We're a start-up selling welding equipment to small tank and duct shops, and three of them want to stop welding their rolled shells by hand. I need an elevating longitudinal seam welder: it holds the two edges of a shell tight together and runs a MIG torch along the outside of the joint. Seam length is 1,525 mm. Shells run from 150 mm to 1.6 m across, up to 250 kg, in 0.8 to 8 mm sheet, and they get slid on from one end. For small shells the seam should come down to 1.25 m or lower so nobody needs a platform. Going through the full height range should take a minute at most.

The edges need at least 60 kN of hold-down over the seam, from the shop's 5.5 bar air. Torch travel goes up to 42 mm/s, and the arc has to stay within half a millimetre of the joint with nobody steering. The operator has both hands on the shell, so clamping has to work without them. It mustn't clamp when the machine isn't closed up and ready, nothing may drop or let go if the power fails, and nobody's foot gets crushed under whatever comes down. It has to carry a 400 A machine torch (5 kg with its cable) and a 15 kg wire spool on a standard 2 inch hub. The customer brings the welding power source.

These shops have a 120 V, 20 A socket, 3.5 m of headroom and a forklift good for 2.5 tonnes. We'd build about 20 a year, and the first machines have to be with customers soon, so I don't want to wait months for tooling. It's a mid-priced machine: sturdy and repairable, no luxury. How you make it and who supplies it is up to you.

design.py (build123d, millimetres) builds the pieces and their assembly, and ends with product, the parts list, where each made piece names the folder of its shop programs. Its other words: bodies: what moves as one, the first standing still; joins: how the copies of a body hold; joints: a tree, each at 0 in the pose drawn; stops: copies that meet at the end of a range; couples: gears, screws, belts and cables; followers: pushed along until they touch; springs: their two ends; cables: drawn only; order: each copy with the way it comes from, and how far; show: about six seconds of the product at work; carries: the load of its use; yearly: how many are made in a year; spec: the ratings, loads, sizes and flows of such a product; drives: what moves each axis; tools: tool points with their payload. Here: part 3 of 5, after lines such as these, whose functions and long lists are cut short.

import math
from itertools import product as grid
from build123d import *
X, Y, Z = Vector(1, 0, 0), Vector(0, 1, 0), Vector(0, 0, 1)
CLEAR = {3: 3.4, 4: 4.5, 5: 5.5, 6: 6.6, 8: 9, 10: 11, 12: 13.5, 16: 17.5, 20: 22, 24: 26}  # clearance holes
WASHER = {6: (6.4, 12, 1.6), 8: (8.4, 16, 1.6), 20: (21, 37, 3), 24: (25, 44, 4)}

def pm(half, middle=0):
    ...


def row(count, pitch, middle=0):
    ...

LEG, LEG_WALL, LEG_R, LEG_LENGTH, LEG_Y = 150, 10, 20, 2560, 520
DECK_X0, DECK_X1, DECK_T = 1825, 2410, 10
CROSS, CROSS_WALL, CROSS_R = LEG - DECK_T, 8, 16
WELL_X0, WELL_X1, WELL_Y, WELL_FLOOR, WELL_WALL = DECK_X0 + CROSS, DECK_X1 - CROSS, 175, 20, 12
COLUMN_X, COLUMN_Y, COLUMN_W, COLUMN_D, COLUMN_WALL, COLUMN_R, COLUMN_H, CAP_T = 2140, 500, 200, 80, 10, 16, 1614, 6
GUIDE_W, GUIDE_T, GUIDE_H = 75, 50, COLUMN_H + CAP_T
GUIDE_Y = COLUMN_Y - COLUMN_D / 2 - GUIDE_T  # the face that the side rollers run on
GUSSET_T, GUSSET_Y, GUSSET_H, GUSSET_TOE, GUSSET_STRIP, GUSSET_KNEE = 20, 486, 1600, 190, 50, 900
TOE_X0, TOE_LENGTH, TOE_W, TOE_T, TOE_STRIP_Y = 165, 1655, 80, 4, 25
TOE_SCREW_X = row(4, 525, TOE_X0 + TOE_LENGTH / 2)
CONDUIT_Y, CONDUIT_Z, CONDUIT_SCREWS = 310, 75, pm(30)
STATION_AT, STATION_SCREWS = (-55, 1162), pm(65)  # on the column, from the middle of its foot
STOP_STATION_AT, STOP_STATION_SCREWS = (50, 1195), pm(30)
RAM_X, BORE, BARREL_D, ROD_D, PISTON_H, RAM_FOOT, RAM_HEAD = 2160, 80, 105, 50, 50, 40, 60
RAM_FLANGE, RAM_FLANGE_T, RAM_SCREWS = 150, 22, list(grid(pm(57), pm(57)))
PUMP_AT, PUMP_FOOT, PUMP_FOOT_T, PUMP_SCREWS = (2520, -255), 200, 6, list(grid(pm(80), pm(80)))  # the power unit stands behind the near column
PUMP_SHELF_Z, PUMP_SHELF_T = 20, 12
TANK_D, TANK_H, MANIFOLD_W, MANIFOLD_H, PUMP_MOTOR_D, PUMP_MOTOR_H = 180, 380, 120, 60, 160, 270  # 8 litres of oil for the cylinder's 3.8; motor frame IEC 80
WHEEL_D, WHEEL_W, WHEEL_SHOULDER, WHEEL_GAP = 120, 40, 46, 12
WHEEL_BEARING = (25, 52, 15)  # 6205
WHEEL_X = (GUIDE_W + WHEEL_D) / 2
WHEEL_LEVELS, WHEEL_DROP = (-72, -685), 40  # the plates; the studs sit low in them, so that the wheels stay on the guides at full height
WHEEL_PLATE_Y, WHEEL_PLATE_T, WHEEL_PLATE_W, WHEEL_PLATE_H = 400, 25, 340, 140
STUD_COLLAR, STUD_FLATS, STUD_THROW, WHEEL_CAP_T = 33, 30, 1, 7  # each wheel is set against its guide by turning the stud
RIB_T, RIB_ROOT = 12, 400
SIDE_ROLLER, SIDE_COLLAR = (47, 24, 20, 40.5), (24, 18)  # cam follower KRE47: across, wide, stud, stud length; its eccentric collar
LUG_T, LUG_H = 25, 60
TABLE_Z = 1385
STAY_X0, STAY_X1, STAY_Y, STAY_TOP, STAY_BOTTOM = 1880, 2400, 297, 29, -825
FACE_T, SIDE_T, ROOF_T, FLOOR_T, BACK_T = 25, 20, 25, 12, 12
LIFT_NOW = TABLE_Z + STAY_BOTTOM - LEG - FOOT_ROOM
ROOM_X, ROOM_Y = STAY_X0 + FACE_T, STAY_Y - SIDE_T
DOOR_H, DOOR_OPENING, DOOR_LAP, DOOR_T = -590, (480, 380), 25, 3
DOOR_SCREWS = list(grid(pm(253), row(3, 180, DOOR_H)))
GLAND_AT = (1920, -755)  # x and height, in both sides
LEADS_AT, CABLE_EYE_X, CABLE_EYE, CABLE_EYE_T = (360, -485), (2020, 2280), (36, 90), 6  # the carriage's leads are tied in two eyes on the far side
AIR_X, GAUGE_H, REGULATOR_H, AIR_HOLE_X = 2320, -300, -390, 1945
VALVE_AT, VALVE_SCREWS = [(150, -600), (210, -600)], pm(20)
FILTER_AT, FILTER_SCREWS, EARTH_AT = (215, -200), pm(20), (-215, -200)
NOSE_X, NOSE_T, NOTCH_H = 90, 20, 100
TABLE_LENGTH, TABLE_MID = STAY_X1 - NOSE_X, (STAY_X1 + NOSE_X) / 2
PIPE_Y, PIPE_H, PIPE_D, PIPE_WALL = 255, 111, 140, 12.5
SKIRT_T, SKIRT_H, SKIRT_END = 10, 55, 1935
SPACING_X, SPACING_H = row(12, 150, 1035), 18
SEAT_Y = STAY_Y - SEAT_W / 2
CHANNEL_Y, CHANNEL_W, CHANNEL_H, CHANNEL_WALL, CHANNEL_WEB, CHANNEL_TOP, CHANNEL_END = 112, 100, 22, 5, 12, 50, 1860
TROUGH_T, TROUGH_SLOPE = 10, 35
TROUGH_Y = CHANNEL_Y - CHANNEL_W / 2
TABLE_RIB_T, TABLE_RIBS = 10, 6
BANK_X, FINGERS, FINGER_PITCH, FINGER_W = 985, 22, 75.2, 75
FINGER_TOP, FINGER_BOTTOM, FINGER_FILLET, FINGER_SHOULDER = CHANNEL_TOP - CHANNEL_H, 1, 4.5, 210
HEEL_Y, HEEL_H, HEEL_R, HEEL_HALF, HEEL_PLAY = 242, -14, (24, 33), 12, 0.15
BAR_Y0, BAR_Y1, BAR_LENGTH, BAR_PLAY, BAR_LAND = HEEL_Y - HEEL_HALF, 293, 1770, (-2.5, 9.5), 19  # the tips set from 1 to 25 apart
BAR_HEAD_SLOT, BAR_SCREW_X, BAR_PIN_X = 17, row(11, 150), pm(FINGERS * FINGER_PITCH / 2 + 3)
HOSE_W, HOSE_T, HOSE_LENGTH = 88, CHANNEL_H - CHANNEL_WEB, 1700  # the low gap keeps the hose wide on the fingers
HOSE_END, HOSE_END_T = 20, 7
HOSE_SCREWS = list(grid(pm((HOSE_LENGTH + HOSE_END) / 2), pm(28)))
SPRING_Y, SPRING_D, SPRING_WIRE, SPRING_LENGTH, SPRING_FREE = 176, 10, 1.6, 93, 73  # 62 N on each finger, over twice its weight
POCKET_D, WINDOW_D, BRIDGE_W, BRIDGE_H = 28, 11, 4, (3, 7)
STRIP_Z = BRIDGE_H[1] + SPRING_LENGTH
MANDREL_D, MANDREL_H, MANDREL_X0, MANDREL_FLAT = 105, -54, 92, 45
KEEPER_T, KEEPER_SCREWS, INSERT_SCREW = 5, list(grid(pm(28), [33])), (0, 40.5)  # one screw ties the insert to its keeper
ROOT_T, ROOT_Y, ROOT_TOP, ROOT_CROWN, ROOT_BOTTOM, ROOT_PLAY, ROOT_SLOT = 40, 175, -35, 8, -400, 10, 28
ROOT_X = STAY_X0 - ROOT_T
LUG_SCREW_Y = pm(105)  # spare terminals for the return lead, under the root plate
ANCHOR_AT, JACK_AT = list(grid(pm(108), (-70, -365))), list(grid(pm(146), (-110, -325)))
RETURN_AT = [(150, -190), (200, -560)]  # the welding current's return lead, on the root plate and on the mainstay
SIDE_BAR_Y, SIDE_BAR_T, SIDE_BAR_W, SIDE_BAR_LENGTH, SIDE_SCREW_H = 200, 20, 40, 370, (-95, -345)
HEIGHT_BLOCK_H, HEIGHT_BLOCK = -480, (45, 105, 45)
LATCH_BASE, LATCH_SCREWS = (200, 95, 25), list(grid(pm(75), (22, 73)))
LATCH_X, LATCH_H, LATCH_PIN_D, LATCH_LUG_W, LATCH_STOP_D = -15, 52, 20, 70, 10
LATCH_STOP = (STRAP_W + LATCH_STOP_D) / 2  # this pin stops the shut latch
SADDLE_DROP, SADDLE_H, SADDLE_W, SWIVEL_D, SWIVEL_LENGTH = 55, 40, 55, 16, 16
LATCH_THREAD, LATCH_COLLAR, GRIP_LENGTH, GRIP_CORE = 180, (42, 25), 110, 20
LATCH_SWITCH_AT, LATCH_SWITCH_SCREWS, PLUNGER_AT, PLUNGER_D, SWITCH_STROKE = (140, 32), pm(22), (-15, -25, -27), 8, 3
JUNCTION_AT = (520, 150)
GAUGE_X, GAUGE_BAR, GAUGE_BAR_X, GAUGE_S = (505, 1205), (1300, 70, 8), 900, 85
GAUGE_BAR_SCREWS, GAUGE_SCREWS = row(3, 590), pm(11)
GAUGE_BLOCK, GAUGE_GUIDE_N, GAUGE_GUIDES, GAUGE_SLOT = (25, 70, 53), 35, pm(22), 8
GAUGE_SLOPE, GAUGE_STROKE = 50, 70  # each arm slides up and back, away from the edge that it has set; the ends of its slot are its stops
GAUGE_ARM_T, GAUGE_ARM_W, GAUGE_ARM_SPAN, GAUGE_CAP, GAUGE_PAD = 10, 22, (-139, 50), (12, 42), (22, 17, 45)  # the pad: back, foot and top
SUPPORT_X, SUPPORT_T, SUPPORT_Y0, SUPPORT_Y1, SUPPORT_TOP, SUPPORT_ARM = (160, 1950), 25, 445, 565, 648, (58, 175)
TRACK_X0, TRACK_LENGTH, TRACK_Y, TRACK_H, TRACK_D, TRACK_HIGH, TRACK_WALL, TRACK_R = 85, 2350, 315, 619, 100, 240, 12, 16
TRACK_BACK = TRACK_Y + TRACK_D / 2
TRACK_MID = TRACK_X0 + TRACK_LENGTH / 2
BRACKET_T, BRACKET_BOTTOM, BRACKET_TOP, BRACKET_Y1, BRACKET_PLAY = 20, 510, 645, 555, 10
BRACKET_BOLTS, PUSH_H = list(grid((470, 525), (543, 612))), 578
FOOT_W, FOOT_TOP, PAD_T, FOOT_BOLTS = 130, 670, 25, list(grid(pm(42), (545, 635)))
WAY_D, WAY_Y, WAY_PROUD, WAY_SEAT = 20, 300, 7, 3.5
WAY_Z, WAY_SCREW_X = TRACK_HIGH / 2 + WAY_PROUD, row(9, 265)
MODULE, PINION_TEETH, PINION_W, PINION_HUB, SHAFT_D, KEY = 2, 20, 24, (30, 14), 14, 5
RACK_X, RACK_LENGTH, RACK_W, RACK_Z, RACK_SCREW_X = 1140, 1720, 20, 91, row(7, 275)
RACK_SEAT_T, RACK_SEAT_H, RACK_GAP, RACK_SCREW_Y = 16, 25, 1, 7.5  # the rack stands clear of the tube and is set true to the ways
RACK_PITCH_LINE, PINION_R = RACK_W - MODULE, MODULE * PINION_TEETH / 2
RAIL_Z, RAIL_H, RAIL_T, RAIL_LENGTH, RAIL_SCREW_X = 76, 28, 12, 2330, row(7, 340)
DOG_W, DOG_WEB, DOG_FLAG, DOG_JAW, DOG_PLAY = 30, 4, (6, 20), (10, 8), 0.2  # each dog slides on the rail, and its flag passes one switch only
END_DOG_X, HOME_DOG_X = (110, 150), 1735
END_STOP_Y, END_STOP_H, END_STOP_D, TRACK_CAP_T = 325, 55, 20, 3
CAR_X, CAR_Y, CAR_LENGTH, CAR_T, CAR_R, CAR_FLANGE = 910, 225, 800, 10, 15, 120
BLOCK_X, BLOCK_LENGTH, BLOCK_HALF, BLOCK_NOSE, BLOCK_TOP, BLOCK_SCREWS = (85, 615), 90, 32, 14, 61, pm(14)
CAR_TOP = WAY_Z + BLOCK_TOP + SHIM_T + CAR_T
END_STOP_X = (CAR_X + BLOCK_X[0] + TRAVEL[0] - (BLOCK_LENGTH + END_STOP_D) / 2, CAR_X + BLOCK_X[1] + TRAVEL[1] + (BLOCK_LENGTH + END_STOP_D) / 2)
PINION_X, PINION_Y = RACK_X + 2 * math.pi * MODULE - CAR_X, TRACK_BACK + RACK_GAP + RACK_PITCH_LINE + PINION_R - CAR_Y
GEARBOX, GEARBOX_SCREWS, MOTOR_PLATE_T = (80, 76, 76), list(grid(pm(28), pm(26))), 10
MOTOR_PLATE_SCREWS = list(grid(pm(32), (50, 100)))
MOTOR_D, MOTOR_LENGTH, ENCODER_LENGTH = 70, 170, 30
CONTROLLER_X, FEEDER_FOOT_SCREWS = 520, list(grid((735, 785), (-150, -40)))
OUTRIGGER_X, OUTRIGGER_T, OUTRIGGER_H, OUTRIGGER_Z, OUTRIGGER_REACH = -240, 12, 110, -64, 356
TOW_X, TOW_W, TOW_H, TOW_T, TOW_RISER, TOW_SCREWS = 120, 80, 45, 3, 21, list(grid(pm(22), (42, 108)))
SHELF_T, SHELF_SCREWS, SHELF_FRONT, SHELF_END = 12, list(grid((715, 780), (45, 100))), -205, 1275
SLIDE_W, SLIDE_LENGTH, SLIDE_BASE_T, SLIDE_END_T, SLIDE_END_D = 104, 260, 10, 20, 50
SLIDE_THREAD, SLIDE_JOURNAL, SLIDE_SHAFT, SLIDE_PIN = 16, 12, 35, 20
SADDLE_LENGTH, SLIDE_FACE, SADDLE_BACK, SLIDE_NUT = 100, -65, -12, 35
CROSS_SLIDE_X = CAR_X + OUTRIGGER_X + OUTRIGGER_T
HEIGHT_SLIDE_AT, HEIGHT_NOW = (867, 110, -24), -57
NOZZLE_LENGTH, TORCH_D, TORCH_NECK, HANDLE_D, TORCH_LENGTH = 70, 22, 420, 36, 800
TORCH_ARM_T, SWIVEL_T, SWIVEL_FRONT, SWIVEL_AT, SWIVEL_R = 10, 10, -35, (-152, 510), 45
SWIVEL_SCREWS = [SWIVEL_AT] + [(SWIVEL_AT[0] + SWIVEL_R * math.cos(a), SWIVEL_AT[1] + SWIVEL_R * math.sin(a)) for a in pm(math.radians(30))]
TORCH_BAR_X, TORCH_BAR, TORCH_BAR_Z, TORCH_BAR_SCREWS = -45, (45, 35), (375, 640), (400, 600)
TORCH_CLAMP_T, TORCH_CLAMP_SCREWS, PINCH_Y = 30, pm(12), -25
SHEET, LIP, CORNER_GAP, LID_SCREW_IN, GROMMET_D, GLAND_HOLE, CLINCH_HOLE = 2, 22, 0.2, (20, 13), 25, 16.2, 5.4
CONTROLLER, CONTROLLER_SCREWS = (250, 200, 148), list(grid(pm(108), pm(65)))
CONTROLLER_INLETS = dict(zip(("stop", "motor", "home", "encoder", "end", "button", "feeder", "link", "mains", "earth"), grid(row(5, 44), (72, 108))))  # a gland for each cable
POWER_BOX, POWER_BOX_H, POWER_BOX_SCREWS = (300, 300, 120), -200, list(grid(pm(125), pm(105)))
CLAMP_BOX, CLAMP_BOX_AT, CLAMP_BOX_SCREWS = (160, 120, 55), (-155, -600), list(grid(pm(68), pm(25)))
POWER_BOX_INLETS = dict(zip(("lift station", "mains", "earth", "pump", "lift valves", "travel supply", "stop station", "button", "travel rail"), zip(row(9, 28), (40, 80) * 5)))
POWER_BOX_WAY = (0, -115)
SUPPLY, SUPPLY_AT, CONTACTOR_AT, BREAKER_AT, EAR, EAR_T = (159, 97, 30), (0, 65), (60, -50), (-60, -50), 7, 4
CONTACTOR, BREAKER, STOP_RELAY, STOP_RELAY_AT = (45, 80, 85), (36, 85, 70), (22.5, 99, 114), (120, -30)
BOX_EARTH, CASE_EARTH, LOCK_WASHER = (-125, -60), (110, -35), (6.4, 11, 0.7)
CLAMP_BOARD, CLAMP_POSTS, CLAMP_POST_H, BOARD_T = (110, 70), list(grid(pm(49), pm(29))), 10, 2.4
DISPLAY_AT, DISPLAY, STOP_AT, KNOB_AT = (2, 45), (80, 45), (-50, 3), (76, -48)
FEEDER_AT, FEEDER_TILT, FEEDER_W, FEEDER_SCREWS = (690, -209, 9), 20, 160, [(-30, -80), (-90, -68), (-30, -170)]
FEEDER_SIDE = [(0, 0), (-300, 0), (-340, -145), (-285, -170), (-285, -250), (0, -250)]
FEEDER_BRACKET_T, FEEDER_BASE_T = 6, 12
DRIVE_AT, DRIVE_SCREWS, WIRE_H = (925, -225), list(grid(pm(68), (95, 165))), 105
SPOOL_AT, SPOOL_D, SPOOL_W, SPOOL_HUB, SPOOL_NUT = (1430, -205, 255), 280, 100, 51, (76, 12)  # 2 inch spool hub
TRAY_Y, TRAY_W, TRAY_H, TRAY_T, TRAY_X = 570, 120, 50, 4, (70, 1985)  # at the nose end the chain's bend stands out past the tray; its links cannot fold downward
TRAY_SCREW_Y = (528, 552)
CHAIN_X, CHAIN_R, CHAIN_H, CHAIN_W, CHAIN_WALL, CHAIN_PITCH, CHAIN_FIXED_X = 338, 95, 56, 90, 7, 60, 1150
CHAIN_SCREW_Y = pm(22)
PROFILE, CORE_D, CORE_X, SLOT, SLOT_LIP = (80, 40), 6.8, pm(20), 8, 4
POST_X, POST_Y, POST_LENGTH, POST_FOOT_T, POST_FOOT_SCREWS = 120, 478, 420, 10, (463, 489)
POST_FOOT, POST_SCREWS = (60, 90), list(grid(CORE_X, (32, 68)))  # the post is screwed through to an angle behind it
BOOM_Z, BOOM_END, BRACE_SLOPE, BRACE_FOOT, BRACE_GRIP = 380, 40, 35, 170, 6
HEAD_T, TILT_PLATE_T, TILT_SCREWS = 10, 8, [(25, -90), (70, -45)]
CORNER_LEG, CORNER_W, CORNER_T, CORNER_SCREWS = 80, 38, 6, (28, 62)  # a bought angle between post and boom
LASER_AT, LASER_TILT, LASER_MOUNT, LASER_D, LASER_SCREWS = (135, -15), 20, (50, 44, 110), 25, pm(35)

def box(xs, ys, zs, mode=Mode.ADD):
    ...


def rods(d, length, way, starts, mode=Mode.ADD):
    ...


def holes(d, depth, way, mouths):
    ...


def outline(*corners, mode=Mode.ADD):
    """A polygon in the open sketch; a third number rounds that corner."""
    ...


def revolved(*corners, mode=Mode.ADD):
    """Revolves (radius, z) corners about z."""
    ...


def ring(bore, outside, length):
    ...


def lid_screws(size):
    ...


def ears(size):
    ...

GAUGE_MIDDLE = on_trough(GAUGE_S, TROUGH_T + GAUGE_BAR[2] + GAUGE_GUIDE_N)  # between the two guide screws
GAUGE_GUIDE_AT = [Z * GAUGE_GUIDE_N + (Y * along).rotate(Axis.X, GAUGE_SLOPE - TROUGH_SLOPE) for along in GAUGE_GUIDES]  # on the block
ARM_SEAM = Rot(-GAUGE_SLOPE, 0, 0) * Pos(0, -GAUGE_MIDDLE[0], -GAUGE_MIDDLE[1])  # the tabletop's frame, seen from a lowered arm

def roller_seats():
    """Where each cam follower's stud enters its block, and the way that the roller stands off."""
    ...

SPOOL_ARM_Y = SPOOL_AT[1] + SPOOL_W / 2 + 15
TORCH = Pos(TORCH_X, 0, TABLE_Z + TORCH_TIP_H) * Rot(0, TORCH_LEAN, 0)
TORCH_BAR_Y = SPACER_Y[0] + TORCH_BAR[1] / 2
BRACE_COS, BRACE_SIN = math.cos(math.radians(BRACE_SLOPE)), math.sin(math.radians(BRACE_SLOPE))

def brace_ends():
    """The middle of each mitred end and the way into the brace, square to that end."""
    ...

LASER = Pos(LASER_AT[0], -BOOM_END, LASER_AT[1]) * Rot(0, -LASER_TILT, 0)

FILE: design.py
def make_power_unit():
    """Tank, manifold with pump and valves, and motor stand one on the other."""
    r, motor = PUMP_MOTOR_D / 2, TANK_H + MANIFOLD_H
    top = motor + PUMP_MOTOR_H
    with BuildPart() as part:
        box(pm(PUMP_FOOT / 2), pm(PUMP_FOOT / 2), (0, PUMP_FOOT_T))
        revolved((0, 0), (TANK_D / 2, 0), (TANK_D / 2, TANK_H, 10), (0, TANK_H))
        rods(25, 40, X, [(TANK_D / 2 - 10, 0, TANK_H - 40)])
        rods(36, 45, Z, [(TANK_D / 2 + 25, 0, TANK_H - 55)])  # filler and breather
        box(pm(MANIFOLD_W / 2), pm(MANIFOLD_W / 2), (TANK_H, motor))
        rods(36, 45, X, [(MANIFOLD_W / 2, 0, TANK_H + MANIFOLD_H / 2)])  # the lowering valve's coil
        revolved((0, motor), (r - 20, motor), (r - 20, motor + 12), (r - 4, motor + 20), (r - 4, top - 70), (r, top - 70), (r, top, 15), (0, top))
        box((0, r + 35), pm(40), (motor + 50, motor + 140))  # terminal box
        holes(CLEAR[8], PUMP_FOOT_T, Z, [(x, y, 0) for x, y in PUMP_SCREWS])
    return part.part


def make_toe_strip():
    with BuildPart() as part:
        with BuildSketch(Plane.YZ):
            outline((-8, 0), (8, 0), (8, 6, 3), (-8, 6, 3))
        extrude(amount=TOE_LENGTH - 20)
        for x in (0, TOE_LENGTH - 45):
            box((x, x + 25), pm(11), (0, 9))
    return part.part


def small_box(size, screws):
    """A cast box on z = 0, with two sunk screw holes along y."""
    wide, high, deep = size
    with BuildPart() as part:
        with BuildSketch():
            RectangleRounded(wide, high, 8)
        extrude(amount=deep)
        fillet(part.edges().group_by(Axis.Z)[-1], 3)
        holes(CLEAR[5], deep, Z, grid([0], screws, [0]))
        holes(10, deep - 8, -Z, grid([0], screws, [deep]))
    return part.part


def make_conduit_box():
    return small_box((48, 105, 28), CONDUIT_SCREWS)


def make_welder_box():  # where the welding power source is plugged in
    return small_box((120, 105, 70), CONDUIT_SCREWS)


def make_mains_plug():
    with BuildPart() as part:
        revolved((0, 0), (20, 0), (20, 45), (9, 70), (0, 70))
        for x in pm(6.35):
            box(pm(0.75, x), pm(3.2), (-17, 0))  # blades of NEMA 5-20P
        rods(4.8, 21, -Z, [(0, -12, 0)])
    return part.part


def make_lift_station():
    return small_box((70, 155, 85), STATION_SCREWS)


def make_stop_station():
    return small_box((70, 80, 70), STOP_STATION_SCREWS)


def make_station_button():
    with BuildPart() as part:
        revolved((0, 0), (16, 0), (16, 10), (12, 10), (12, 16, 2), (0, 16))
    return part.part


def make_clamp_hose():
    with BuildPart() as part:
        with BuildSketch(Plane.YZ):
            SlotOverall(HOSE_W, HOSE_T)
        extrude(amount=HOSE_LENGTH / 2, both=True)
        with BuildSketch(Plane.YZ):
            SlotOverall(HOSE_W - 6, HOSE_T - 6)
        extrude(amount=HOSE_LENGTH / 2 - 12, both=True, mode=Mode.SUBTRACT)
        for side in (1, -1):  # the sealed ends
            box((side * HOSE_LENGTH / 2, side * (HOSE_LENGTH / 2 + HOSE_END)), pm(HOSE_W / 2 - 4), (HOSE_T / 2 - HOSE_END_T, HOSE_T / 2))
        holes(CLEAR[5], HOSE_END_T, -Z, [(x, y, HOSE_T / 2) for x, y in HOSE_SCREWS])
        rods(9, HOSE_END, X, [(HOSE_LENGTH / 2, 0, 0)])
        holes(6, HOSE_END + 15, -X, [(HOSE_LENGTH / 2 + HOSE_END, 0, 0)])
    return part.part


def make_air_valve():
    with BuildPart() as part:
        box(pm(17), pm(35), (0, 25))
        box(pm(15), (35, 80), (1, 40))  # both coils and their plug
        holes(CLEAR[4], 25, Z, grid([0], VALVE_SCREWS, [0]))
    return part.part


def make_air_filter():
    with BuildPart() as part:
        box(pm(30), (-10, 35), (0, 4))
        box(pm(12), (-20, 35), (4, 10))
        box(pm(13), (-20, 35), (10, 55))
        rods(44, 110, -Y, [(0, -15, 33)])
        holes(CLEAR[6], 4, Z, grid(FILTER_SCREWS, [0], [0]))
    return part.part


def make_air_gauge():
    with BuildPart() as part:
        revolved((0, -SIDE_T), (8, -SIDE_T), (8, 0), (25, 0), (25, 24), (22, 24), (22, 21), (0, 21))
    return part.part


def make_air_regulator():
    with BuildPart() as part:
        revolved((0, -SIDE_T), (8, -SIDE_T), (8, 0), (20, 0), (20, 28), (10, 34), (10, 42), (18, 42), (18, 62, 4), (0, 62))
    return part.part


def make_latch_grip():
    with BuildPart() as part:
        revolved((0, 0), (13.5, 0), (13.5, -GRIP_LENGTH, 3), (0, -GRIP_LENGTH))
        rods(11, 16, Y, [(14, -8, z) for z in row(4, 22, -66)])  # finger ridges
        holes(0.97 * GRIP_CORE, GRIP_LENGTH - 5, -Z, [(0, 0, 0)])
    return part.part


def make_latch_switch():
    with BuildPart() as part:
        box((-30, 0), pm(35), pm(15))
        holes(PLUNGER_D + 0.1, 10, Z, [(*PLUNGER_AT[:2], -15)])
        rods(18, 25, Y, [(-15, 35, 0)])
        holes(CLEAR[5], 30, -X, grid([0], LATCH_SWITCH_SCREWS, [0]))
    return part.part


def make_switch_plunger():
    r = PLUNGER_D / 2
    with BuildPart() as part:
        revolved((0, 0), (r, 0, r - 1), (r, 21), (0, 21))
    return part.part


def make_shoulder_screw():
    with BuildPart() as part:
        revolved((0, -11), (3, -11), (3, 0), (3.98, 0), (3.98, GAUGE_ARM_T + 0.2), (6.5, GAUGE_ARM_T + 0.2), (6.5, GAUGE_ARM_T + 5.7), (0, GAUGE_ARM_T + 5.7))
    return part.part


GEARBOX_SHAFT = CAR_TOP - GEARBOX[2] - RACK_Z + PINION_W / 2


def make_gearbox():
    with BuildPart() as part:
        box(pm(GEARBOX[0] / 2), pm(GEARBOX[1] / 2), (0, GEARBOX[2]))
        fillet(part.edges().filter_by(Axis.Z), 5)
        holes(20.05, 50, Z, [(0, 0, 0)])
        holes(6, 16, -Z, [(x, y, GEARBOX[2]) for x, y in GEARBOX_SCREWS])
    return part.part


def make_gearbox_shaft():
    with BuildPart() as part:
        revolved((0, 50), (10, 50), (10, -6), (SHAFT_D / 2 - 0.015, -6), (SHAFT_D / 2 - 0.015, 1 - GEARBOX_SHAFT), (SHAFT_D / 2 - 1, -GEARBOX_SHAFT), (0, -GEARBOX_SHAFT))
        box((0, SHAFT_D / 2 + 2), pm(KEY / 2 - 0.02), (2 - GEARBOX_SHAFT, 30 - GEARBOX_SHAFT))
    return part.part


def make_travel_motor():
    r = MOTOR_D / 2
    with BuildPart() as part:
        revolved((0, 0), (r, 0), (r, 15), (r - 2, 15), (r - 2, MOTOR_LENGTH - 30), (r, MOTOR_LENGTH - 30), (r, MOTOR_LENGTH, 3), (0, MOTOR_LENGTH))
    return part.part


def make_travel_encoder():
    with BuildPart() as part:
        revolved((0, 0), (26, 0), (26, ENCODER_LENGTH, 4), (0, ENCODER_LENGTH))
    return part.part


def make_proximity_switch():
    with BuildPart() as part:
        revolved((0, -15), (6, -15), (6, 0), (9, 0), (9, 4), (6, 4), (6, 28), (7.5, 28), (7.5, 45, 2), (0, 45))
    return part.part


def make_lock_screw():
    with BuildPart() as part:
        rods(10, 72, -Z, [(0, 0, 12)])
        with Locations((0, 0, 20)):
            Sphere(13)
    return part.part


def make_slide_bush():
    return ring(SLIDE_JOURNAL, SLIDE_THREAD, SLIDE_END_T)


def make_handwheel():
    with BuildPart() as part:
        rods(26, 50, Z, [(0, 0, 0)])
        with Locations((0, 0, 50)):
            Torus(42, 8)
        for turn in (90, 210, 330):
            rods(10, 42, X.rotate(Axis.Z, turn), [(0, 0, 47)])
        rods(16, 40, Z, [(0, -42, 52)])
        holes(SLIDE_JOURNAL, SLIDE_SHAFT, Z, [(0, 0, 0)])
        holes(4, 26, X, [(-13, 0, SLIDE_PIN - 1)])
    return part.part


def make_slide_knob():
    with BuildPart() as part:
        revolved((0, 0), (13, 0), (13, 26), (28, 30), (28, 46, 5), (0, 46))
        holes(SLIDE_JOURNAL, SLIDE_SHAFT, Z, [(0, 0, 0)])
        holes(4, 26, X, [(-13, 0, SLIDE_PIN - 1)])
    return part.part


def make_torch_nozzle():
    with BuildPart() as part:
        revolved((6.5, 0), (8, 0), (TORCH_D / 2, 18), (TORCH_D / 2, NOZZLE_LENGTH), (0, NOZZLE_LENGTH), (0, 3), (3, 3), (3, 40), (9, 40), (9, 18))
    return part.part


def make_torch_barrel():
    with BuildPart() as part:
        rods(TORCH_D, TORCH_NECK - NOZZLE_LENGTH, Z, [(0, 0, NOZZLE_LENGTH)])
    return part.part


def make_torch_handle():
    r = HANDLE_D / 2
    with BuildPart() as part:
        revolved((0, TORCH_NECK), (r - 4, TORCH_NECK), (r, TORCH_NECK + 10), (r, TORCH_LENGTH, 4), (0, TORCH_LENGTH))
    return part.part


def make_torch_sleeve():
    with BuildPart() as part:
        with BuildSketch(Plane.XY.offset(TORCH_NECK + 12)):
            outline((-20, -22, 6), (40, -22, 6), (40, 22, 6), (-20, 22, 6))
            Circle(HANDLE_D / 2, mode=Mode.SUBTRACT)
        extrude(amount=135)
        box((-21, 22), (-23, -12), (TORCH_NECK + 60, TORCH_NECK + 105), Mode.SUBTRACT)
    return part.part


def make_knob_screw(d, length, stem, knob):
    with BuildPart() as part:
        revolved((0, -length), (d / 2, -length), (d / 2, 0), (d, 0), (d, stem), (knob / 2, stem + 3), (knob / 2, stem + 20, 4), (0, stem + 20))
    return part.part


def make_eared_unit(size):
    """A supply, contactor, relay or breaker with a screw ear at each side."""
    wide, high, deep = size
    with BuildPart() as part:
        box(pm(wide / 2), pm(high / 2), (0, deep))
        box(pm(wide / 2 + 2 * EAR - 1), pm(8), (0, EAR_T))
        holes(CLEAR[4], EAR_T, Z, grid(ears(size), [0], [0]))
    return part.part


def make_grommet():
    r = GROMMET_D / 2
    with BuildPart() as part:
        revolved((10, -SHEET - 2), (r + 1, -SHEET - 2), (r + 1, -SHEET), (r, -SHEET), (r, 0), (r + 3, 0), (r + 3, 2), (10, 2))
    return part.part


def make_display():
    w, h = DISPLAY
    with BuildPart() as part:
        box(pm(w / 2 + 4), pm(h / 2 + 4), (0, 2))
        box(pm(w / 2 - 0.2), pm(h / 2 - 0.2), (-18, 0))
        with BuildSketch(Plane.XZ):
            outline((-w / 2 - 0.5, -SHEET), (w / 2 + 0.5, -SHEET), (w / 2 - 0.2, -8), (0.2 - w / 2, -8))  # the bezel's catches
        extrude(amount=8, both=True)
    return part.part


def make_panel_switch(thread, head, high):
    with BuildPart() as part:
        revolved((0, -30), (thread / 2 - 1, -30), (thread / 2 - 1, -14), (thread / 2, -14), (thread / 2, 0), (thread / 2 + 3, 0), (thread / 2 + 3, high / 2), (head / 2, high / 2), (head / 2, high, 2), (0, high))
    return part.part


def make_feeder_case():
    with BuildPart() as part:
        with BuildSketch(Plane.YZ):
            outline(*FEEDER_SIDE)
        extrude(amount=FEEDER_W)
        fillet(part.edges().filter_by(Axis.Y).group_by(Axis.Z)[-1], 3)
        holes(6, 12, -X, [(FEEDER_W, y, z) for y, z in FEEDER_SCREWS])
    return part.part


def make_feeder_front():
    face = FEEDER_SIDE[1:5]
    with BuildPart() as part:
        with BuildSketch(Plane.YZ.offset(4)):
            outline(*face, (face[3][0] - 25, face[3][1]), (face[3][0] - 25, face[2][1] - 8), (face[1][0] - 8, face[1][1] - 3), (face[0][0] - 8, face[0][1]))
        extrude(amount=FEEDER_W - 8)
        box((4, FEEDER_W - 4), (face[3][0] - 25, 0), (face[3][1] - FEEDER_BASE_T, face[3][1]))  # the moulded base
        for z in row(5, 12, (face[2][1] + face[3][1]) / 2 - 8):  # vents
            box((30, FEEDER_W - 30), (face[3][0] - 25, face[3][0] - 21), pm(2.5, z), Mode.SUBTRACT)
        fall = Vector(0, *face[1]) - Vector(0, *face[0])
        out = fall.cross(X).normalized()
        for d, tall, along, xs in ((30, 26, 0.45, pm(38, FEEDER_W / 2)), (16, 14, 0.82, row(3, 40, FEEDER_W / 2))):  # knobs and keys
            rods(d, tall, out, [Vector(x, *face[0]) + fall * along for x in xs])
    return part.part


def make_feed_motor():
    """The wire drive's foot, gear case and motor; the wire runs along x over the origin."""
    with BuildPart() as part:
        box(pm(82), (35, 180), (0, 8))
        box(pm(40), (40, 165), (8, WIRE_H))
        box(pm(55), (35, 75), pm(58, WIRE_H))
        rods(92, 190, Y, [(0, 75, WIRE_H - 15)])
        rods(70, 60, Y, [(0, 265, WIRE_H - 15)])
        holes(CLEAR[8], 8, Z, [(x, y, 0) for x, y in DRIVE_SCREWS])
        holes(20.1, 35, Y, [(0, 35, WIRE_H - 21)])
    return part.part


def make_feed_housing():
    with BuildPart() as part:
        with BuildSketch(Plane.XZ.offset(-35)):
            with Locations((0, WIRE_H)):
                RectangleRounded(200, 135, 45)
        extrude(amount=70)
        fillet(part.edges().group_by(Axis.Y)[0], 12)
        rods(26, 270, X, [(-150, 0, WIRE_H)])  # torch socket and inlet guide
        for x in pm(92):
            rods(20, 32, Vector(math.copysign(0.5, x), 0, 1), [(x, 0, WIRE_H + 35)])  # pressure knobs
        holes(46, 50, -Y, [(0, 35, WIRE_H - 21)])
    return part.part


def make_feed_roll():
    with BuildPart() as part:
        revolved((0, -10), (20, -10), (20, 10), (10, 10), (10, 70), (0, 70))
    return part.part


def make_feed_box():
    with BuildPart() as part:
        box((-75, 55), (200, 290), (WIRE_H + 31, WIRE_H + 140))
        fillet(part.edges().filter_by(Axis.Z), 6)
        rods(20, 30, Z, [(x, 245, WIRE_H + 140) for x in (-45, 10)])
    return part.part


def make_spool_spindle():
    with BuildPart() as part:
        revolved((0, 0), (20, 0), (20, 6), (12, 6), (12, SPOOL_W + 28), (15, SPOOL_W + 28), (15, SPOOL_W + 36), (0, SPOOL_W + 36))
        holes(16, 30, Z, [(0, 0, 0)])
    return part.part


def make_spool_hub():
    r = SPOOL_HUB / 2
    with BuildPart() as part:
        revolved((12.05, 6), (55, 6), (55, 15), (r, 15), (r, SPOOL_W + 28), (12.05, SPOOL_W + 28))
        rods(9.6, 25, Z, [(44.5, 0, 15)])  # driving pin
    return part.part


def make_spool_nut():
    across, thick = SPOOL_NUT
    with BuildPart() as part:
        with BuildSketch():
            Circle(across / 2)
            Circle(SPOOL_HUB / 2, mode=Mode.SUBTRACT)
            with PolarLocations(across / 2 + 4, 8):
                Circle(8, mode=Mode.SUBTRACT)
        extrude(amount=thick)
    return part.part


def make_spool():
    r, core, bore = SPOOL_D / 2, 90, SPOOL_HUB / 2 + 0.5
    with BuildPart() as part:
        revolved((bore, 0), (r, 0), (r, 5), (core + 4, 5), (core + 4, SPOOL_W - 5), (r, SPOOL_W - 5), (r, SPOOL_W), (core, SPOOL_W), (core, 8), (bore + 5, 8), (bore + 5, SPOOL_W), (bore, SPOOL_W))
        with BuildSketch():
            with PolarLocations((core + bore + 4) / 2, 6, 30):
                Rectangle(core - bore - 2, 5)
        extrude(amount=SPOOL_W - 25)
        with BuildSketch():
            with PolarLocations(70, 3, 60):
                Circle(17)
        extrude(amount=8, mode=Mode.SUBTRACT)
        holes(10, 8, Z, [(44.5, 0, 0)])
    return part.part


def make_wire_coil():
    return ring(188, SPOOL_D - 36, SPOOL_W - 10)


CHAIN_TOW_X = CAR_X + TOW_X

def chain_run(moving):
    """The cable chain about the middle of its bend."""
    outer, inner, half = CHAIN_R + CHAIN_H / 2, CHAIN_R - CHAIN_H / 2, CHAIN_W / 2
    end, level = (CHAIN_TOW_X if moving else CHAIN_FIXED_X) - CHAIN_X, CHAIN_R if moving else -CHAIN_R
    straight = [Location((x, level)) for x in range(CHAIN_PITCH // 2, end - 30, CHAIN_PITCH)]
    bend = [Location((0, 0), turn) * Location((0, CHAIN_R)) for turn in row(5, 36, 90)]
    with BuildPart() as part:
        for rim, wide, mode in ((0, half, Mode.ADD), (5, half - CHAIN_WALL, Mode.SUBTRACT)):
            with BuildSketch(Plane.XZ):
                Circle(outer - rim)
                Circle(inner + rim, mode=Mode.SUBTRACT)
                Rectangle(outer, 2 * outer, align=(Align.MIN, Align.CENTER), mode=Mode.SUBTRACT)
                with Locations((0, level)):
                    Rectangle(end + 25, CHAIN_H - 2 * rim, align=(Align.MIN, Align.CENTER))
            extrude(amount=wide, both=True, mode=mode)
        with BuildSketch(Plane.XZ):
            with Locations(*straight, *bend):
                Rectangle(20, CHAIN_H + 8)
            with Locations((end + 5, level + 5)):
                Rectangle(50, CHAIN_H)
        extrude(amount=half - CHAIN_WALL, both=True, mode=Mode.SUBTRACT)
        for face in pm(half):
            with BuildSketch(Plane.XZ.offset(face)):
                with Locations(*straight, *bend):
                    Circle(8)
                    with Locations((0, 24), (0, -24)):
                        Rectangle(4, 22)
            extrude(amount=2, both=True, mode=Mode.SUBTRACT)
        holes(CLEAR[6], 5, Z, grid([end], CHAIN_SCREW_Y, [level - CHAIN_H / 2]))
        split(bisect_by=Plane.XY.offset(-inner + (3 if moving else 2)), keep=Keep.TOP if moving else Keep.BOTTOM)
    return part.part


def make_chain_bed():
    return chain_run(False)


def make_chain_loop():
    return chain_run(True)


def make_slot_nut():
    with BuildPart() as part:
        with BuildSketch(Plane.XZ):
            outline((-3.8, -1), (3.8, -1), (3.8, -SLOT_LIP), (9, -SLOT_LIP), (9, -6), (4.5, -11), (-4.5, -11), (-9, -6), (-9, -SLOT_LIP), (-3.8, -SLOT_LIP))
        extrude(amount=10, both=True)
        holes(8, 12, -Z, [(0, 0, 0)])
    return part.part


def make_corner_angle():
    """One leg hangs down the post, whose face lies on y = 0; the other lies under the boom."""
    leg, t = CORNER_LEG, CORNER_T
    with BuildPart() as part:
        with BuildSketch(Plane.YZ):
            outline((0, 0), (-leg, 0), (-leg, -t), (-t, -leg), (0, -leg))
        extrude(amount=CORNER_W / 2, both=True)
        box(pm(CORNER_W / 2 - 3), (-leg, -t), (-leg, -t), Mode.SUBTRACT)
        holes(CLEAR[8], t, -Y, [(0, 0, -along) for along in CORNER_SCREWS])
        holes(CLEAR[8], t, -Z, [(0, -along, 0) for along in CORNER_SCREWS])
    return part.part


def make_line_laser():
    with BuildPart() as part:
        revolved((0, -75), (15, -75), (15, -55), (LASER_D / 2, -55), (LASER_D / 2, 70), (0, 70))
    return part.part


# ---------------------------------------------------------------- where each copy stands; the operator's side comes first

def spots(points, frame=Location()):
    return [frame * Pos(*point) for point in points]


def facing(way, points, frame=Location()):
    """Places whose +z points that way: the head of a screw, the face of a nut."""
    return [frame * Location(Plane(point, z_dir=way)) for point in points]


def upright(origin, way):
    """A frame on a wall, with +z out of the wall and +y up."""
    return Location(Plane(origin, x_dir=Z.cross(way), z_dir=way))


def each(frames, places):
    return [frame * place for frame in frames for place in places]


HERE = Location()
SIDES = [Rot(0, 0, 180), HERE]
TABLE = Pos(0, 0, TABLE_Z)
TROUGH = Pos(0, TROUGH_Y, TABLE_Z + CHANNEL_TOP) * Rot(TROUGH_SLOPE, 0, 0)
TRACK = Pos(TRACK_MID, TRACK_Y, TABLE_Z + TRACK_H)
CAR = Pos(CAR_X, CAR_Y, TABLE_Z + TRACK_H)
RAM = Pos(RAM_X, 0, WELL_FLOOR)
MANDREL = Pos(MANDREL_X0, 0, TABLE_Z + MANDREL_H)
LATCH = Pos(LATCH_X, 0, TABLE_Z + LATCH_H)
SADDLE = Pos(LATCH_X, 0, TABLE_Z + MANDREL_H - SADDLE_DROP)
POST = Pos(POST_X, POST_Y, TABLE_Z + SUPPORT_TOP + POST_FOOT_T)
BOOM_TIP = POST * Pos(0, BOOM_END - POST_Y, BOOM_Z)
BRACE = POST * Location(Plane((0, -PROFILE[1] / 2, BRACE_FOOT), x_dir=X, z_dir=(0, -BRACE_COS, BRACE_SIN)))
CHAIN = Pos(CHAIN_X, TRAY_Y, TABLE_Z + SUPPORT_TOP + TRAY_T + CHAIN_H / 2 + CHAIN_R)
SHELF = CAR * Pos(0, 0, CAR_TOP + SHELF_T)
DRIVE = SHELF * Pos(*DRIVE_AT, 0)
SPINDLE = SHELF * upright((SPOOL_AT[0], SPOOL_ARM_Y, SPOOL_AT[2]), -Y)
FEEDER = CAR * Pos(*FEEDER_AT) * Rot(FEEDER_TILT, 0, 0)
GEAR = CAR * Pos(PINION_X, PINION_Y, CAR_TOP - GEARBOX[2])
PINION = CAR * Pos(PINION_X, PINION_Y, RACK_Z)
CROSS_SLIDE = Location(Plane((CROSS_SLIDE_X, 0, TABLE_Z + TRACK_H + OUTRIGGER_Z), x_dir=Z, z_dir=-Y))
HEIGHT_SLIDE = Pos(0, 0, TABLE_Z + TRACK_H) * Pos(*HEIGHT_SLIDE_AT)
SLIDES = [CROSS_SLIDE, HEIGHT_SLIDE]
ANGLE = Pos(CROSS_SLIDE_X - SLIDE_FACE, 0, TABLE_Z + TRACK_H + OUTRIGGER_Z)
CONSOLE = CAR * upright((CONTROLLER_X, 0, 0), -Y)
PANEL = CONSOLE * Pos(0, 0, CONTROLLER[2] + SHEET)
POWER = TABLE * upright((STAY_X1, 0, POWER_BOX_H), X)
RELAYS = TABLE * upright((ROOM_X, *CLAMP_BOX_AT), X)
FILTER = TABLE * upright((STAY_X1, *FILTER_AT), X)
VALVES = [TABLE * upright((ROOM_X, *at), X) for at in VALVE_AT]
CONDUITS = [upright((DECK_X0, y, CONDUIT_Z), -X) for y in pm(CONDUIT_Y)]
WELDER_BOX, MAINS_PLUG = upright((DECK_X1, CONDUIT_Y, CONDUIT_Z), X), upright((2670, -70, 20), -Y)
PUMP = Pos(*PUMP_AT, PUMP_SHELF_Z + PUMP_SHELF_T)
JUNCTION = TABLE * upright((SUPPORT_X[0], *JUNCTION_AT), -X)
STATION, STOP_STATION = (upright((COLUMN_X + x, -COLUMN_Y - COLUMN_D / 2, LEG + z), -Y) for x, z in (STATION_AT, STOP_STATION_AT))
BANKS = [Pos(BANK_X, 0, TABLE_Z) * side for side in SIDES]
HOSES = spots(grid([BANK_X], pm(CHANNEL_Y), [FINGER_TOP + HOSE_T / 2]), TABLE)
FINGER_PLACES = each(BANKS, spots(grid(row(FINGERS, FINGER_PITCH), [0], [0])))
WHEEL_BOXES = each([Pos(COLUMN_X, 0, TABLE_Z) * side for side in SIDES], spots(grid([0], [0], WHEEL_LEVELS)))
WHEELS = each(WHEEL_BOXES, [Location(Plane((x, WHEEL_PLATE_Y, -WHEEL_DROP), x_dir=Z, z_dir=Y)) for x in pm(WHEEL_X)])
WHEEL_CAPS = each(WHEELS, [Pos(0, 0, WHEEL_GAP + WHEEL_W), Pos(STUD_THROW, 0, -WHEEL_PLATE_T) * Rot(180, 0, 0)])
LUGS = [frame * Pos(-SIDE_ROLLER[1] / 2 - 1, GUIDE_Y - SIDE_ROLLER[0] / 2, way * ((WHEEL_PLATE_H + LUG_H) / 2 + RIB_T)) for frame, way in zip(WHEEL_BOXES, (-1, 1, -1, 1))]
BLOCKS = [CAR * Pos(x, WAY_Y - CAR_Y, side * WAY_Z) * Rot(90 - 90 * side, 0, 0) for side in (1, -1) for x in BLOCK_X]
ROLLERS = each(BLOCKS, [Location(Plane(mouth, z_dir=way)) for mouth, way in roller_seats()])
WAYS = [TRACK * Pos(0, WAY_Y - TRACK_Y, side * WAY_Z) * Rot(90 - 90 * side, 0, 0) for side in (1, -1)]
SUPPORTS = spots(grid(SUPPORT_X, [0], [TABLE_Z]))
GAUGE_BLOCKS = spots(grid(GAUGE_X, [GAUGE_S], [TROUGH_T + GAUGE_BAR[2]]), TROUGH)
GAUGE_ARMS = [TABLE * Pos(x - GAUGE_ARM_T / 2 - 0.1, *GAUGE_MIDDLE) * Rot(GAUGE_SLOPE, 0, 0) * Pos(0, GAUGE_STROKE, 0) for x in GAUGE_X]
BLADES = each(GAUGE_ARMS, [ARM_SEAM])
DOGS = [TRACK * Pos(x - TRACK_MID, -TRACK_D / 2 - RAIL_T, RAIL_Z) * Rot(0, 180 * (x == HOME_DOG_X), 0) for x in (*END_DOG_X, HOME_DOG_X)]
STRIKER = SADDLE * Pos(SADDLE_W / 2, 0, 0)
CORNER = POST * Pos(CORE_X[0], -PROFILE[1] / 2, BOOM_Z - PROFILE[1] / 2)
CORNER_SEATS = [CORNER * Location(Plane(leg * along, x_dir=X, z_dir=out)) for leg, out in ((-Z, -Y), (-Y, -Z)) for along in CORNER_SCREWS[::-1]]
BRACE_SEATS = [BRACE * Location(Plane(middle + X * x, x_dir=X, z_dir=way)) for middle, way in brace_ends() for x in CORE_X]
BEARINGS = each(WHEELS, spots([(0, 0, WHEEL_GAP), (0, 0, WHEEL_GAP + WHEEL_W - WHEEL_BEARING[2])]))
BRACKET_SEATS = each(SUPPORTS, facing(-X, [(-BRACKET_T, y, h) for y, h in BRACKET_BOLTS]))
FOOT_SEATS = each(SUPPORTS, facing(Y, [(x - BRACKET_T / 2, TRACK_BACK + PAD_T + BRACKET_T, h) for x, h in FOOT_BOLTS]))
ANCHOR_SEATS = facing(-X, [(ROOT_X, y, h) for y, h in ANCHOR_AT], TABLE)
MOTOR_SEATS = spots([(PINION_X + x, y, CAR_TOP + MOTOR_PLATE_T) for x, y in MOTOR_PLATE_SCREWS], CAR)
SWIVEL_SEATS = facing(-Y, [(x, SWIVEL_FRONT, z) for x, z in SWIVEL_SCREWS], TORCH)
CLAMP_SEATS = facing(-Z, [(TORCH_BAR_X + x, TORCH_BAR_Y, TORCH_BAR_Z[0] - TORCH_CLAMP_T) for x in TORCH_CLAMP_SCREWS], TORCH)
BAR_SEATS = each(BANKS, facing(-Z, grid(BAR_SCREW_X, [SEAT_Y], [STAY_TOP - BAR_LAND])))
SPACING_SEATS = [place for side in (-1, 1) for place in facing(side * Y, grid(SPACING_X, [side * (STAY_Y + SKIRT_T)], [SPACING_H]), TABLE)]
BOX_GLANDS = facing(-Y, [(x, -POWER_BOX[1] / 2, z) for x, z in POWER_BOX_INLETS.values()], POWER)
CASE_GLANDS = facing(Y, [(x, CONTROLLER[1] / 2, z) for x, z in CONTROLLER_INLETS.values()], CONSOLE)
CHAIN_ENDS = [CHAIN * Pos(x - CHAIN_X, y, level - CHAIN_H / 2) for x, level in ((CHAIN_FIXED_X, -CHAIN_R), (CHAIN_TOW_X, CHAIN_R)) for y in CHAIN_SCREW_Y]
SUPPLIES = [POWER * Pos(*SUPPLY_AT, SHEET), CONSOLE * Pos(0, 0, SHEET)]
CONTACTOR_PLACE, BREAKER_PLACE, RELAY_PLACE = (POWER * Pos(*at, SHEET) for at in (CONTACTOR_AT, BREAKER_AT, STOP_RELAY_AT))


def raised(places, by):
    return each(places, [Pos(0, 0, by)])


def under_lips(frame, size):
    return facing(-Z, [(x, y, size[2] - SHEET) for x, y in lid_screws(size)], frame)


def on_ears(frame, size):
    return spots(grid(ears(size), [0], [EAR_T]), frame)


ON_BASE = {
    "Leg": spots(grid([0], pm(LEG_Y), [LEG / 2])),
    "Cross tube": [Pos(DECK_X0 + CROSS / 2, 0, CROSS / 2)],
    "Rear cross tube": [Pos(DECK_X1 - CROSS / 2, 0, CROSS / 2)],
    "Pump shelf": [Pos(*PUMP_AT, PUMP_SHELF_Z)],
    "Well floor": [Pos(RAM_X, 0, 0)],
    "Well wall": spots(grid([WELL_X0], (-WELL_Y - WELL_WALL, WELL_Y), [WELL_FLOOR])),
    "Deck": [Pos(DECK_X0, 0, CROSS)],
    "Column": [Pos(COLUMN_X, -COLUMN_Y, LEG), Pos(COLUMN_X, COLUMN_Y, LEG) * SIDES[0]],
    "Column cap": spots(grid([COLUMN_X], pm(COLUMN_Y), [LEG + COLUMN_H])),
    "Guide bar": spots(grid([COLUMN_X], pm(GUIDE_Y + GUIDE_T / 2), [LEG])),
    "Gusset": [Pos(COLUMN_X, y, LEG) * side * Pos(COLUMN_W / 2, 0, 0) for y in pm(GUSSET_Y) for side in SIDES],
    "Toe carrier": spots(grid([TOE_X0], pm(LEG_Y), [LEG])),
    "Toe screw": spots([(x, y, LEG + TOE_T) for y in pm(LEG_Y) for x in TOE_SCREW_X]),
    "Toe strip": spots(grid([TOE_X0 + 5], (*pm(TOE_STRIP_Y, -LEG_Y), LEG_Y + TOE_STRIP_Y), [LEG + TOE_T])),
    "Conduit box": CONDUITS,
    "Welder box": [WELDER_BOX],
    "Mains plug": [MAINS_PLUG],
    "Lift station": [STATION],
    "Stop station": [STOP_STATION],
    "Lift button": spots([(0, 10, 85), (0, -35, 85)], STATION),
    "Stop button": [STOP_STATION * Pos(0, 0, 70)],
    "Station screw": each([*CONDUITS, WELDER_BOX], spots(grid([0], CONDUIT_SCREWS, [8]))) + spots(grid([0], STATION_SCREWS, [8]), STATION) + spots(grid([0], STOP_STATION_SCREWS, [8]), STOP_STATION),
    "Power unit": [PUMP],
    "Pump screw": spots([(x, y, PUMP_FOOT_T) for x, y in PUMP_SCREWS], PUMP),
    "Lift cylinder": [RAM],
    "Cylinder screw": spots([(x, y, RAM_FLANGE_T) for x, y in RAM_SCREWS], RAM),
}

ON_LIFT = {
    "Lift rod": [RAM * Pos(0, 0, RAM_FOOT + LIFT_NOW)],
    "Rod bolt": [TABLE * Pos(RAM_X, 0, STAY_TOP + WASHER[20][2])],
    "Rod washer": [TABLE * Pos(RAM_X, 0, STAY_TOP)],
    "Mainstay face": [TABLE * Pos(STAY_X0, 0, 0)],
    "Mainstay side": spots(grid([ROOM_X], pm(STAY_Y - SIDE_T / 2), [0]), TABLE),
    "Mainstay roof": [TABLE * Pos(ROOM_X, 0, STAY_TOP - ROOF_T)],
    "Mainstay floor": [TABLE * Pos(ROOM_X, 0, STAY_BOTTOM)],
    "Mainstay back": [TABLE * Pos(STAY_X1 - BACK_T, 0, 0)],
    "Door": [TABLE * Pos(STAY_X1, 0, DOOR_H)],
    "Door screw": facing(X, [(STAY_X1 + DOOR_T, y, h) for y, h in DOOR_SCREWS], TABLE),
    "Wheel rib": each(WHEEL_BOXES, spots(grid([0], [STAY_Y], pm((WHEEL_PLATE_H + RIB_T) / 2)))),
    "Wheel plate": each(WHEEL_BOXES, [Pos(0, WHEEL_PLATE_Y, 0)]),
    "Roller lug": LUGS,
    "Wheel stud": WHEELS,
    "Wheel bearing inner": BEARINGS,
    "Wheel spacer": raised(WHEELS, WHEEL_GAP + WHEEL_BEARING[2]),
    "Wheel cap": WHEEL_CAPS,
    "Wheel screw": raised(WHEEL_CAPS, WHEEL_CAP_T),
    "Side roller stud": each(LUGS, facing(X, [(0, 0, 0)])),
    "Side roller nut": each(LUGS, facing(-X, [(-LUG_T, 0, 0)])),
    "Cable eye": spots(grid(CABLE_EYE_X, [STAY_Y], [LEADS_AT[1]]), TABLE),
    "Side bar": spots(grid([STAY_X0], pm(SIDE_BAR_Y), [0]), TABLE),
    "Height block": [TABLE * Pos(STAY_X0, 0, HEIGHT_BLOCK_H)],
    "Gland": facing(-Y, [(GLAND_AT[0], -STAY_Y, GLAND_AT[1])], TABLE) + facing(Y, [(GLAND_AT[0], STAY_Y, GLAND_AT[1]), *grid([AIR_X], [STAY_Y], (GAUGE_H, REGULATOR_H))], TABLE),
    "Air gauge": facing(-Y, [(AIR_X, -STAY_Y, GAUGE_H)], TABLE),
    "Air regulator": facing(-Y, [(AIR_X, -STAY_Y, REGULATOR_H)], TABLE),
    "Air filter": [FILTER],
    "Filter screw": spots(grid(FILTER_SCREWS, [0], [4]), FILTER),
    "Earth bolt": facing(X, [(STAY_X1, *EARTH_AT)], TABLE),
    "Air valve": VALVES,
    "Valve screw": each(VALVES, spots(grid([0], VALVE_SCREWS, [25]))),
    "Clamp box": [RELAYS],
    "Clamp box screw": spots([(x, y, SHEET) for x, y in CLAMP_BOX_SCREWS], RELAYS),
    "Clamp post": spots([(x, y, 0) for x, y in CLAMP_POSTS], RELAYS),
    "Clamp board": [RELAYS * Pos(0, 0, CLAMP_POST_H)],
    "Clamp board screw": spots([(x, y, CLAMP_POST_H + BOARD_T) for x, y in CLAMP_POSTS], RELAYS),
    "Clamp box lid": [RELAYS * Pos(0, 0, CLAMP_BOX[2])],
    "Clamp lid screw": spots([(x, y, CLAMP_BOX[2] + SHEET) for x, y in lid_screws(CLAMP_BOX)], RELAYS),
    "Clamp grommet": [place for side in (1, -1) for place in facing(side * Y, [(0, side * CLAMP_BOX[1] / 2, CLAMP_BOX[2] / 2)], RELAYS)],
    "Power box": [POWER],
    "Power box screw": spots([(x, y, SHEET) for x, y in POWER_BOX_SCREWS], POWER),
    "Box earth washer": [POWER * Pos(*BOX_EARTH, SHEET)],
    "Box earth screw": [POWER * Pos(*BOX_EARTH, SHEET + LOCK_WASHER[2])],
    "Valve supply": SUPPLIES[:1],
    "Pump contactor": [CONTACTOR_PLACE],
    "Main breaker": [BREAKER_PLACE],
    "Stop relay": [RELAY_PLACE],
    "Power unit screw": on_ears(SUPPLIES[0], SUPPLY) + on_ears(CONTACTOR_PLACE, CONTACTOR) + on_ears(BREAKER_PLACE, BREAKER) + on_ears(RELAY_PLACE, STOP_RELAY),
    "Power box lid": [POWER * Pos(0, 0, POWER_BOX[2])],
    "Power lid screw": spots([(x, y, POWER_BOX[2] + SHEET) for x, y in lid_screws(POWER_BOX)], POWER),
    "Power grommet": spots([(*POWER_BOX_WAY, SHEET)], POWER),
    "Box gland": BOX_GLANDS,
    "Box gland nut": each(BOX_GLANDS, facing(-Z, [(0, 0, -SHEET)])),
    "Power lid nut": under_lips(POWER, POWER_BOX),
    "Clamp lid nut": under_lips(RELAYS, CLAMP_BOX),
    "Table pipe": spots(grid([TABLE_MID], pm(PIPE_Y), [PIPE_H]), TABLE),
    "Seat bar": spots(grid([NOSE_X], pm(SEAT_Y), [STAY_TOP]), TABLE),
    "Skirt": spots(grid([NOSE_X], pm(STAY_Y + SKIRT_T / 2), [0]), TABLE),
    "Hose channel": [TABLE * Pos(NOSE_X, y, CHANNEL_TOP) * Rot(180, 0, 0) for y in pm(CHANNEL_Y)],
    "Table rib": each(BANKS, spots(grid(row(TABLE_RIBS, 4 * FINGER_PITCH), [0], [0]))),
    "Spring strip": each(BANKS, [Pos(0, SPRING_Y, STRIP_Z)]),
    "Front trough": [Pos(TABLE_MID, 0, 0) * SIDES[0] * TROUGH],
    "Rear trough": [Pos(TABLE_MID, 0, 0) * TROUGH],
    "Nose plate": [TABLE * Pos(NOSE_X - NOSE_T, 0, 0)],
    "Tail plate": [TABLE * Pos(STAY_X1, 0, 0)],
    "Clamp hose": HOSES,
    "Hose screw": each(HOSES, facing(-Z, [(x, y, HOSE_T / 2 - HOSE_END_T) for x, y in HOSE_SCREWS])),
    "Finger spring": each(FINGER_PLACES, [Pos(0, SPRING_Y, BRIDGE_H[1]) * Rot(0, 0, 90)]),
    "Locating bar": BANKS,
    "Bar pin": each(BANKS, spots(grid(BAR_PIN_X, [HEEL_Y], [0.5]))),
    "Bar washer": BAR_SEATS,
    "Bar screw": raised(BAR_SEATS, WASHER[8][2]),
    "Spacing nut": SPACING_SEATS,
    "Spacing screw": raised(SPACING_SEATS, BAR_Y1 + 30 - STAY_Y - SKIRT_T),
    "Mandrel": [MANDREL],
    "Mandrel stub": facing(-X, [(0, 0, 0)], MANDREL),
    "Backing insert": [MANDREL],
    "Insert keeper": [MANDREL],
    "Keeper screw": facing(-X, [(-KEEPER_T, y, z) for y, z in (*KEEPER_SCREWS, INSERT_SCREW)], MANDREL),
    "Root plate": [TABLE * Pos(ROOT_X, 0, 0)],
    "Mandrel web": [TABLE * Pos(ROOT_X, 0, MANDREL_H - MANDREL_D / 2)],
    "Anchor washer": ANCHOR_SEATS,
    "Anchor bolt": raised(ANCHOR_SEATS, WASHER[24][2]),
    "Return bolt": facing(-X, [(x, *at) for x, at in zip((ROOT_X, STAY_X0), RETURN_AT)], TABLE),
    "Lug screw": facing(-Z, grid([ROOT_X + ROOT_T / 2], LUG_SCREW_Y, [ROOT_BOTTOM]), TABLE),
    "Jack screw": facing(-X, [(STAY_X0 - 60, y, h) for y, h in JACK_AT], TABLE),
    "Side screw": [place for side in (-1, 1) for place in facing(side * Y, grid([STAY_X0 - ROOT_T / 2], [side * (ROOT_Y + 45)], SIDE_SCREW_H), TABLE)],
    "Height screw": facing(-Z, [(STAY_X0 - HEIGHT_BLOCK[0] / 2, 0, ROOT_BOTTOM - 150)], TABLE),
    "Latch base": [TABLE * Pos(NOSE_X - NOSE_T, 0, 0)],
    "Latch base screw": facing(-X, [(NOSE_X - NOSE_T - LATCH_BASE[2], y, h) for y, h in LATCH_SCREWS], TABLE),
    "Latch lug": [LATCH],
    "Latch pin": facing(Y, [(0, -50, 0)], LATCH),
    "Latch stop": facing(Y, [(LATCH_STOP, -50, -LATCH_STOP)], LATCH),
    "Latch switch": [TABLE * Pos(NOSE_X - NOSE_T, *LATCH_SWITCH_AT)],
    "Latch switch screw": facing(-X, [(NOSE_X - NOSE_T - 30, LATCH_SWITCH_AT[0] + y, LATCH_SWITCH_AT[1]) for y in LATCH_SWITCH_SCREWS], TABLE),
    "Junction box": [JUNCTION],
    "Junction screw": spots(grid([0], CONDUIT_SCREWS, [8]), JUNCTION),
    "Gauge bar": [TROUGH * Pos(GAUGE_BAR_X, GAUGE_S, TROUGH_T)],
    "Gauge bar screw": spots([(GAUGE_BAR_X + x, GAUGE_S, TROUGH_T + GAUGE_BAR[2]) for x in GAUGE_BAR_SCREWS], TROUGH),
    "Gauge block": GAUGE_BLOCKS,
    "Gauge block screw": each(GAUGE_BLOCKS, spots(grid([GAUGE_BLOCK[0] / 2], GAUGE_SCREWS, [GAUGE_BLOCK[2]]))),
    "Gauge guide": each(GAUGE_BLOCKS, facing(-X, GAUGE_GUIDE_AT)),
    "Gauge knob": each(GAUGE_BLOCKS, facing(-X, [(-GAUGE_ARM_T - 0.1, 0, GAUGE_GUIDE_N)])),
    "Track support": SUPPORTS,
    "Track ledge": each(SUPPORTS, [Pos(0, 0, BRACKET_BOTTOM)]),
    "Push lug": each(SUPPORTS, [Pos(0, SUPPORT_Y1, PUSH_H)]),
    "Push screw": each(SUPPORTS, facing(Y, [(-BRACKET_T / 2 - 2, BRACKET_Y1 + 50, PUSH_H)])),
    "Track bracket": SUPPORTS,
    "Track pad": each(SUPPORTS, [Pos(-BRACKET_T / 2, TRACK_BACK, 0)]),
    "Track foot": each(SUPPORTS, [Pos(-BRACKET_T / 2, TRACK_BACK + PAD_T, 0)]),
    "Bracket washer": BRACKET_SEATS,
    "Bracket bolt": raised(BRACKET_SEATS, WASHER[20][2]),
    "Foot washer": FOOT_SEATS,
    "Foot bolt": raised(FOOT_SEATS, WASHER[20][2]),
    "Track": [TRACK],
    "Track cap": each([TRACK * side for side in SIDES], [Pos(TRACK_LENGTH / 2, 0, 0)]),
    "Round way": WAYS,
    "Way screw": each(WAYS, spots(grid(WAY_SCREW_X, [0], [WAY_SEAT]))),
    "Rack seat": [TRACK * Pos(RACK_X - TRACK_MID, TRACK_D / 2, RACK_Z - RACK_W / 2)],
    "Rack": [TRACK * Pos(RACK_X - TRACK_MID, TRACK_D / 2 + RACK_GAP + RACK_PITCH_LINE, RACK_Z)],
    "Rack screw": spots([(RACK_X - TRACK_MID + x, TRACK_D / 2 + RACK_GAP + RACK_SCREW_Y, RACK_Z + RACK_W / 2) for x in RACK_SCREW_X], TRACK),
    "Limit rail": [TRACK * Pos(0, -TRACK_D / 2, RAIL_Z)],
    "Rail screw": facing(-Y, grid(RAIL_SCREW_X, [-TRACK_D / 2 - RAIL_T], [RAIL_Z]), TRACK),
    "Limit dog": DOGS,
    "Dog screw": each(DOGS, [Pos(0, DOG_JAW[0] / 2, RAIL_H / 2 + DOG_JAW[1])]),
    "End stop": spots([(x - TRACK_MID, END_STOP_Y - TRACK_Y, TRACK_HIGH / 2) for x in END_STOP_X], TRACK),
    "End stop screw": spots([(x - TRACK_MID, END_STOP_Y - TRACK_Y, TRACK_HIGH / 2 + END_STOP_H) for x in END_STOP_X], TRACK),
    "Chain tray": [TABLE * Pos(TRAY_X[0], TRAY_Y, SUPPORT_TOP)],
    "Tray screw": each(SUPPORTS, spots(grid([SUPPORT_T / 2], TRAY_SCREW_Y, [SUPPORT_TOP + TRAY_T]))),
    "Chain bed": [CHAIN],
    "Bed screw": raised(CHAIN_ENDS[:2], 5),
    "Bed nut": each(CHAIN_ENDS[:2], facing(-Z, [(0, 0, -TRAY_T)])),
    "Post foot": [POST],
    "Post foot screw": spots(grid([SUPPORT_T / 2], POST_FOOT_SCREWS, [SUPPORT_TOP + POST_FOOT_T]), SUPPORTS[0]),
    "Laser post": [POST],
    "Post screw": facing(-Y, [(x, -PROFILE[1] / 2, z) for x, z in POST_SCREWS], POST),
    "Laser boom": [POST * upright((0, -PROFILE[1] / 2, BOOM_Z), -Y)],
    "Boom screw": facing(Y, grid(CORE_X, [PROFILE[1] / 2], [BOOM_Z]), POST),
    "Laser brace": [BRACE],
    "Corner angle": [CORNER],
    "Corner screw": raised(CORNER_SEATS, CORNER_T),
    "Slot nut": BRACE_SEATS + CORNER_SEATS,
    "Brace screw": raised(BRACE_SEATS, BRACE_GRIP),
    "Laser head": [BOOM_TIP],
    "Head screw": facing(-Y, grid(CORE_X, [-HEAD_T], [0]), BOOM_TIP),
    "Tilt plate": [BOOM_TIP * Pos(0, -HEAD_T, 0)],
    "Tilt screw": facing(-Y, [(x, -HEAD_T - TILT_PLATE_T, z) for x, z in TILT_SCREWS], BOOM_TIP),
    "Laser mount": [BOOM_TIP * LASER],
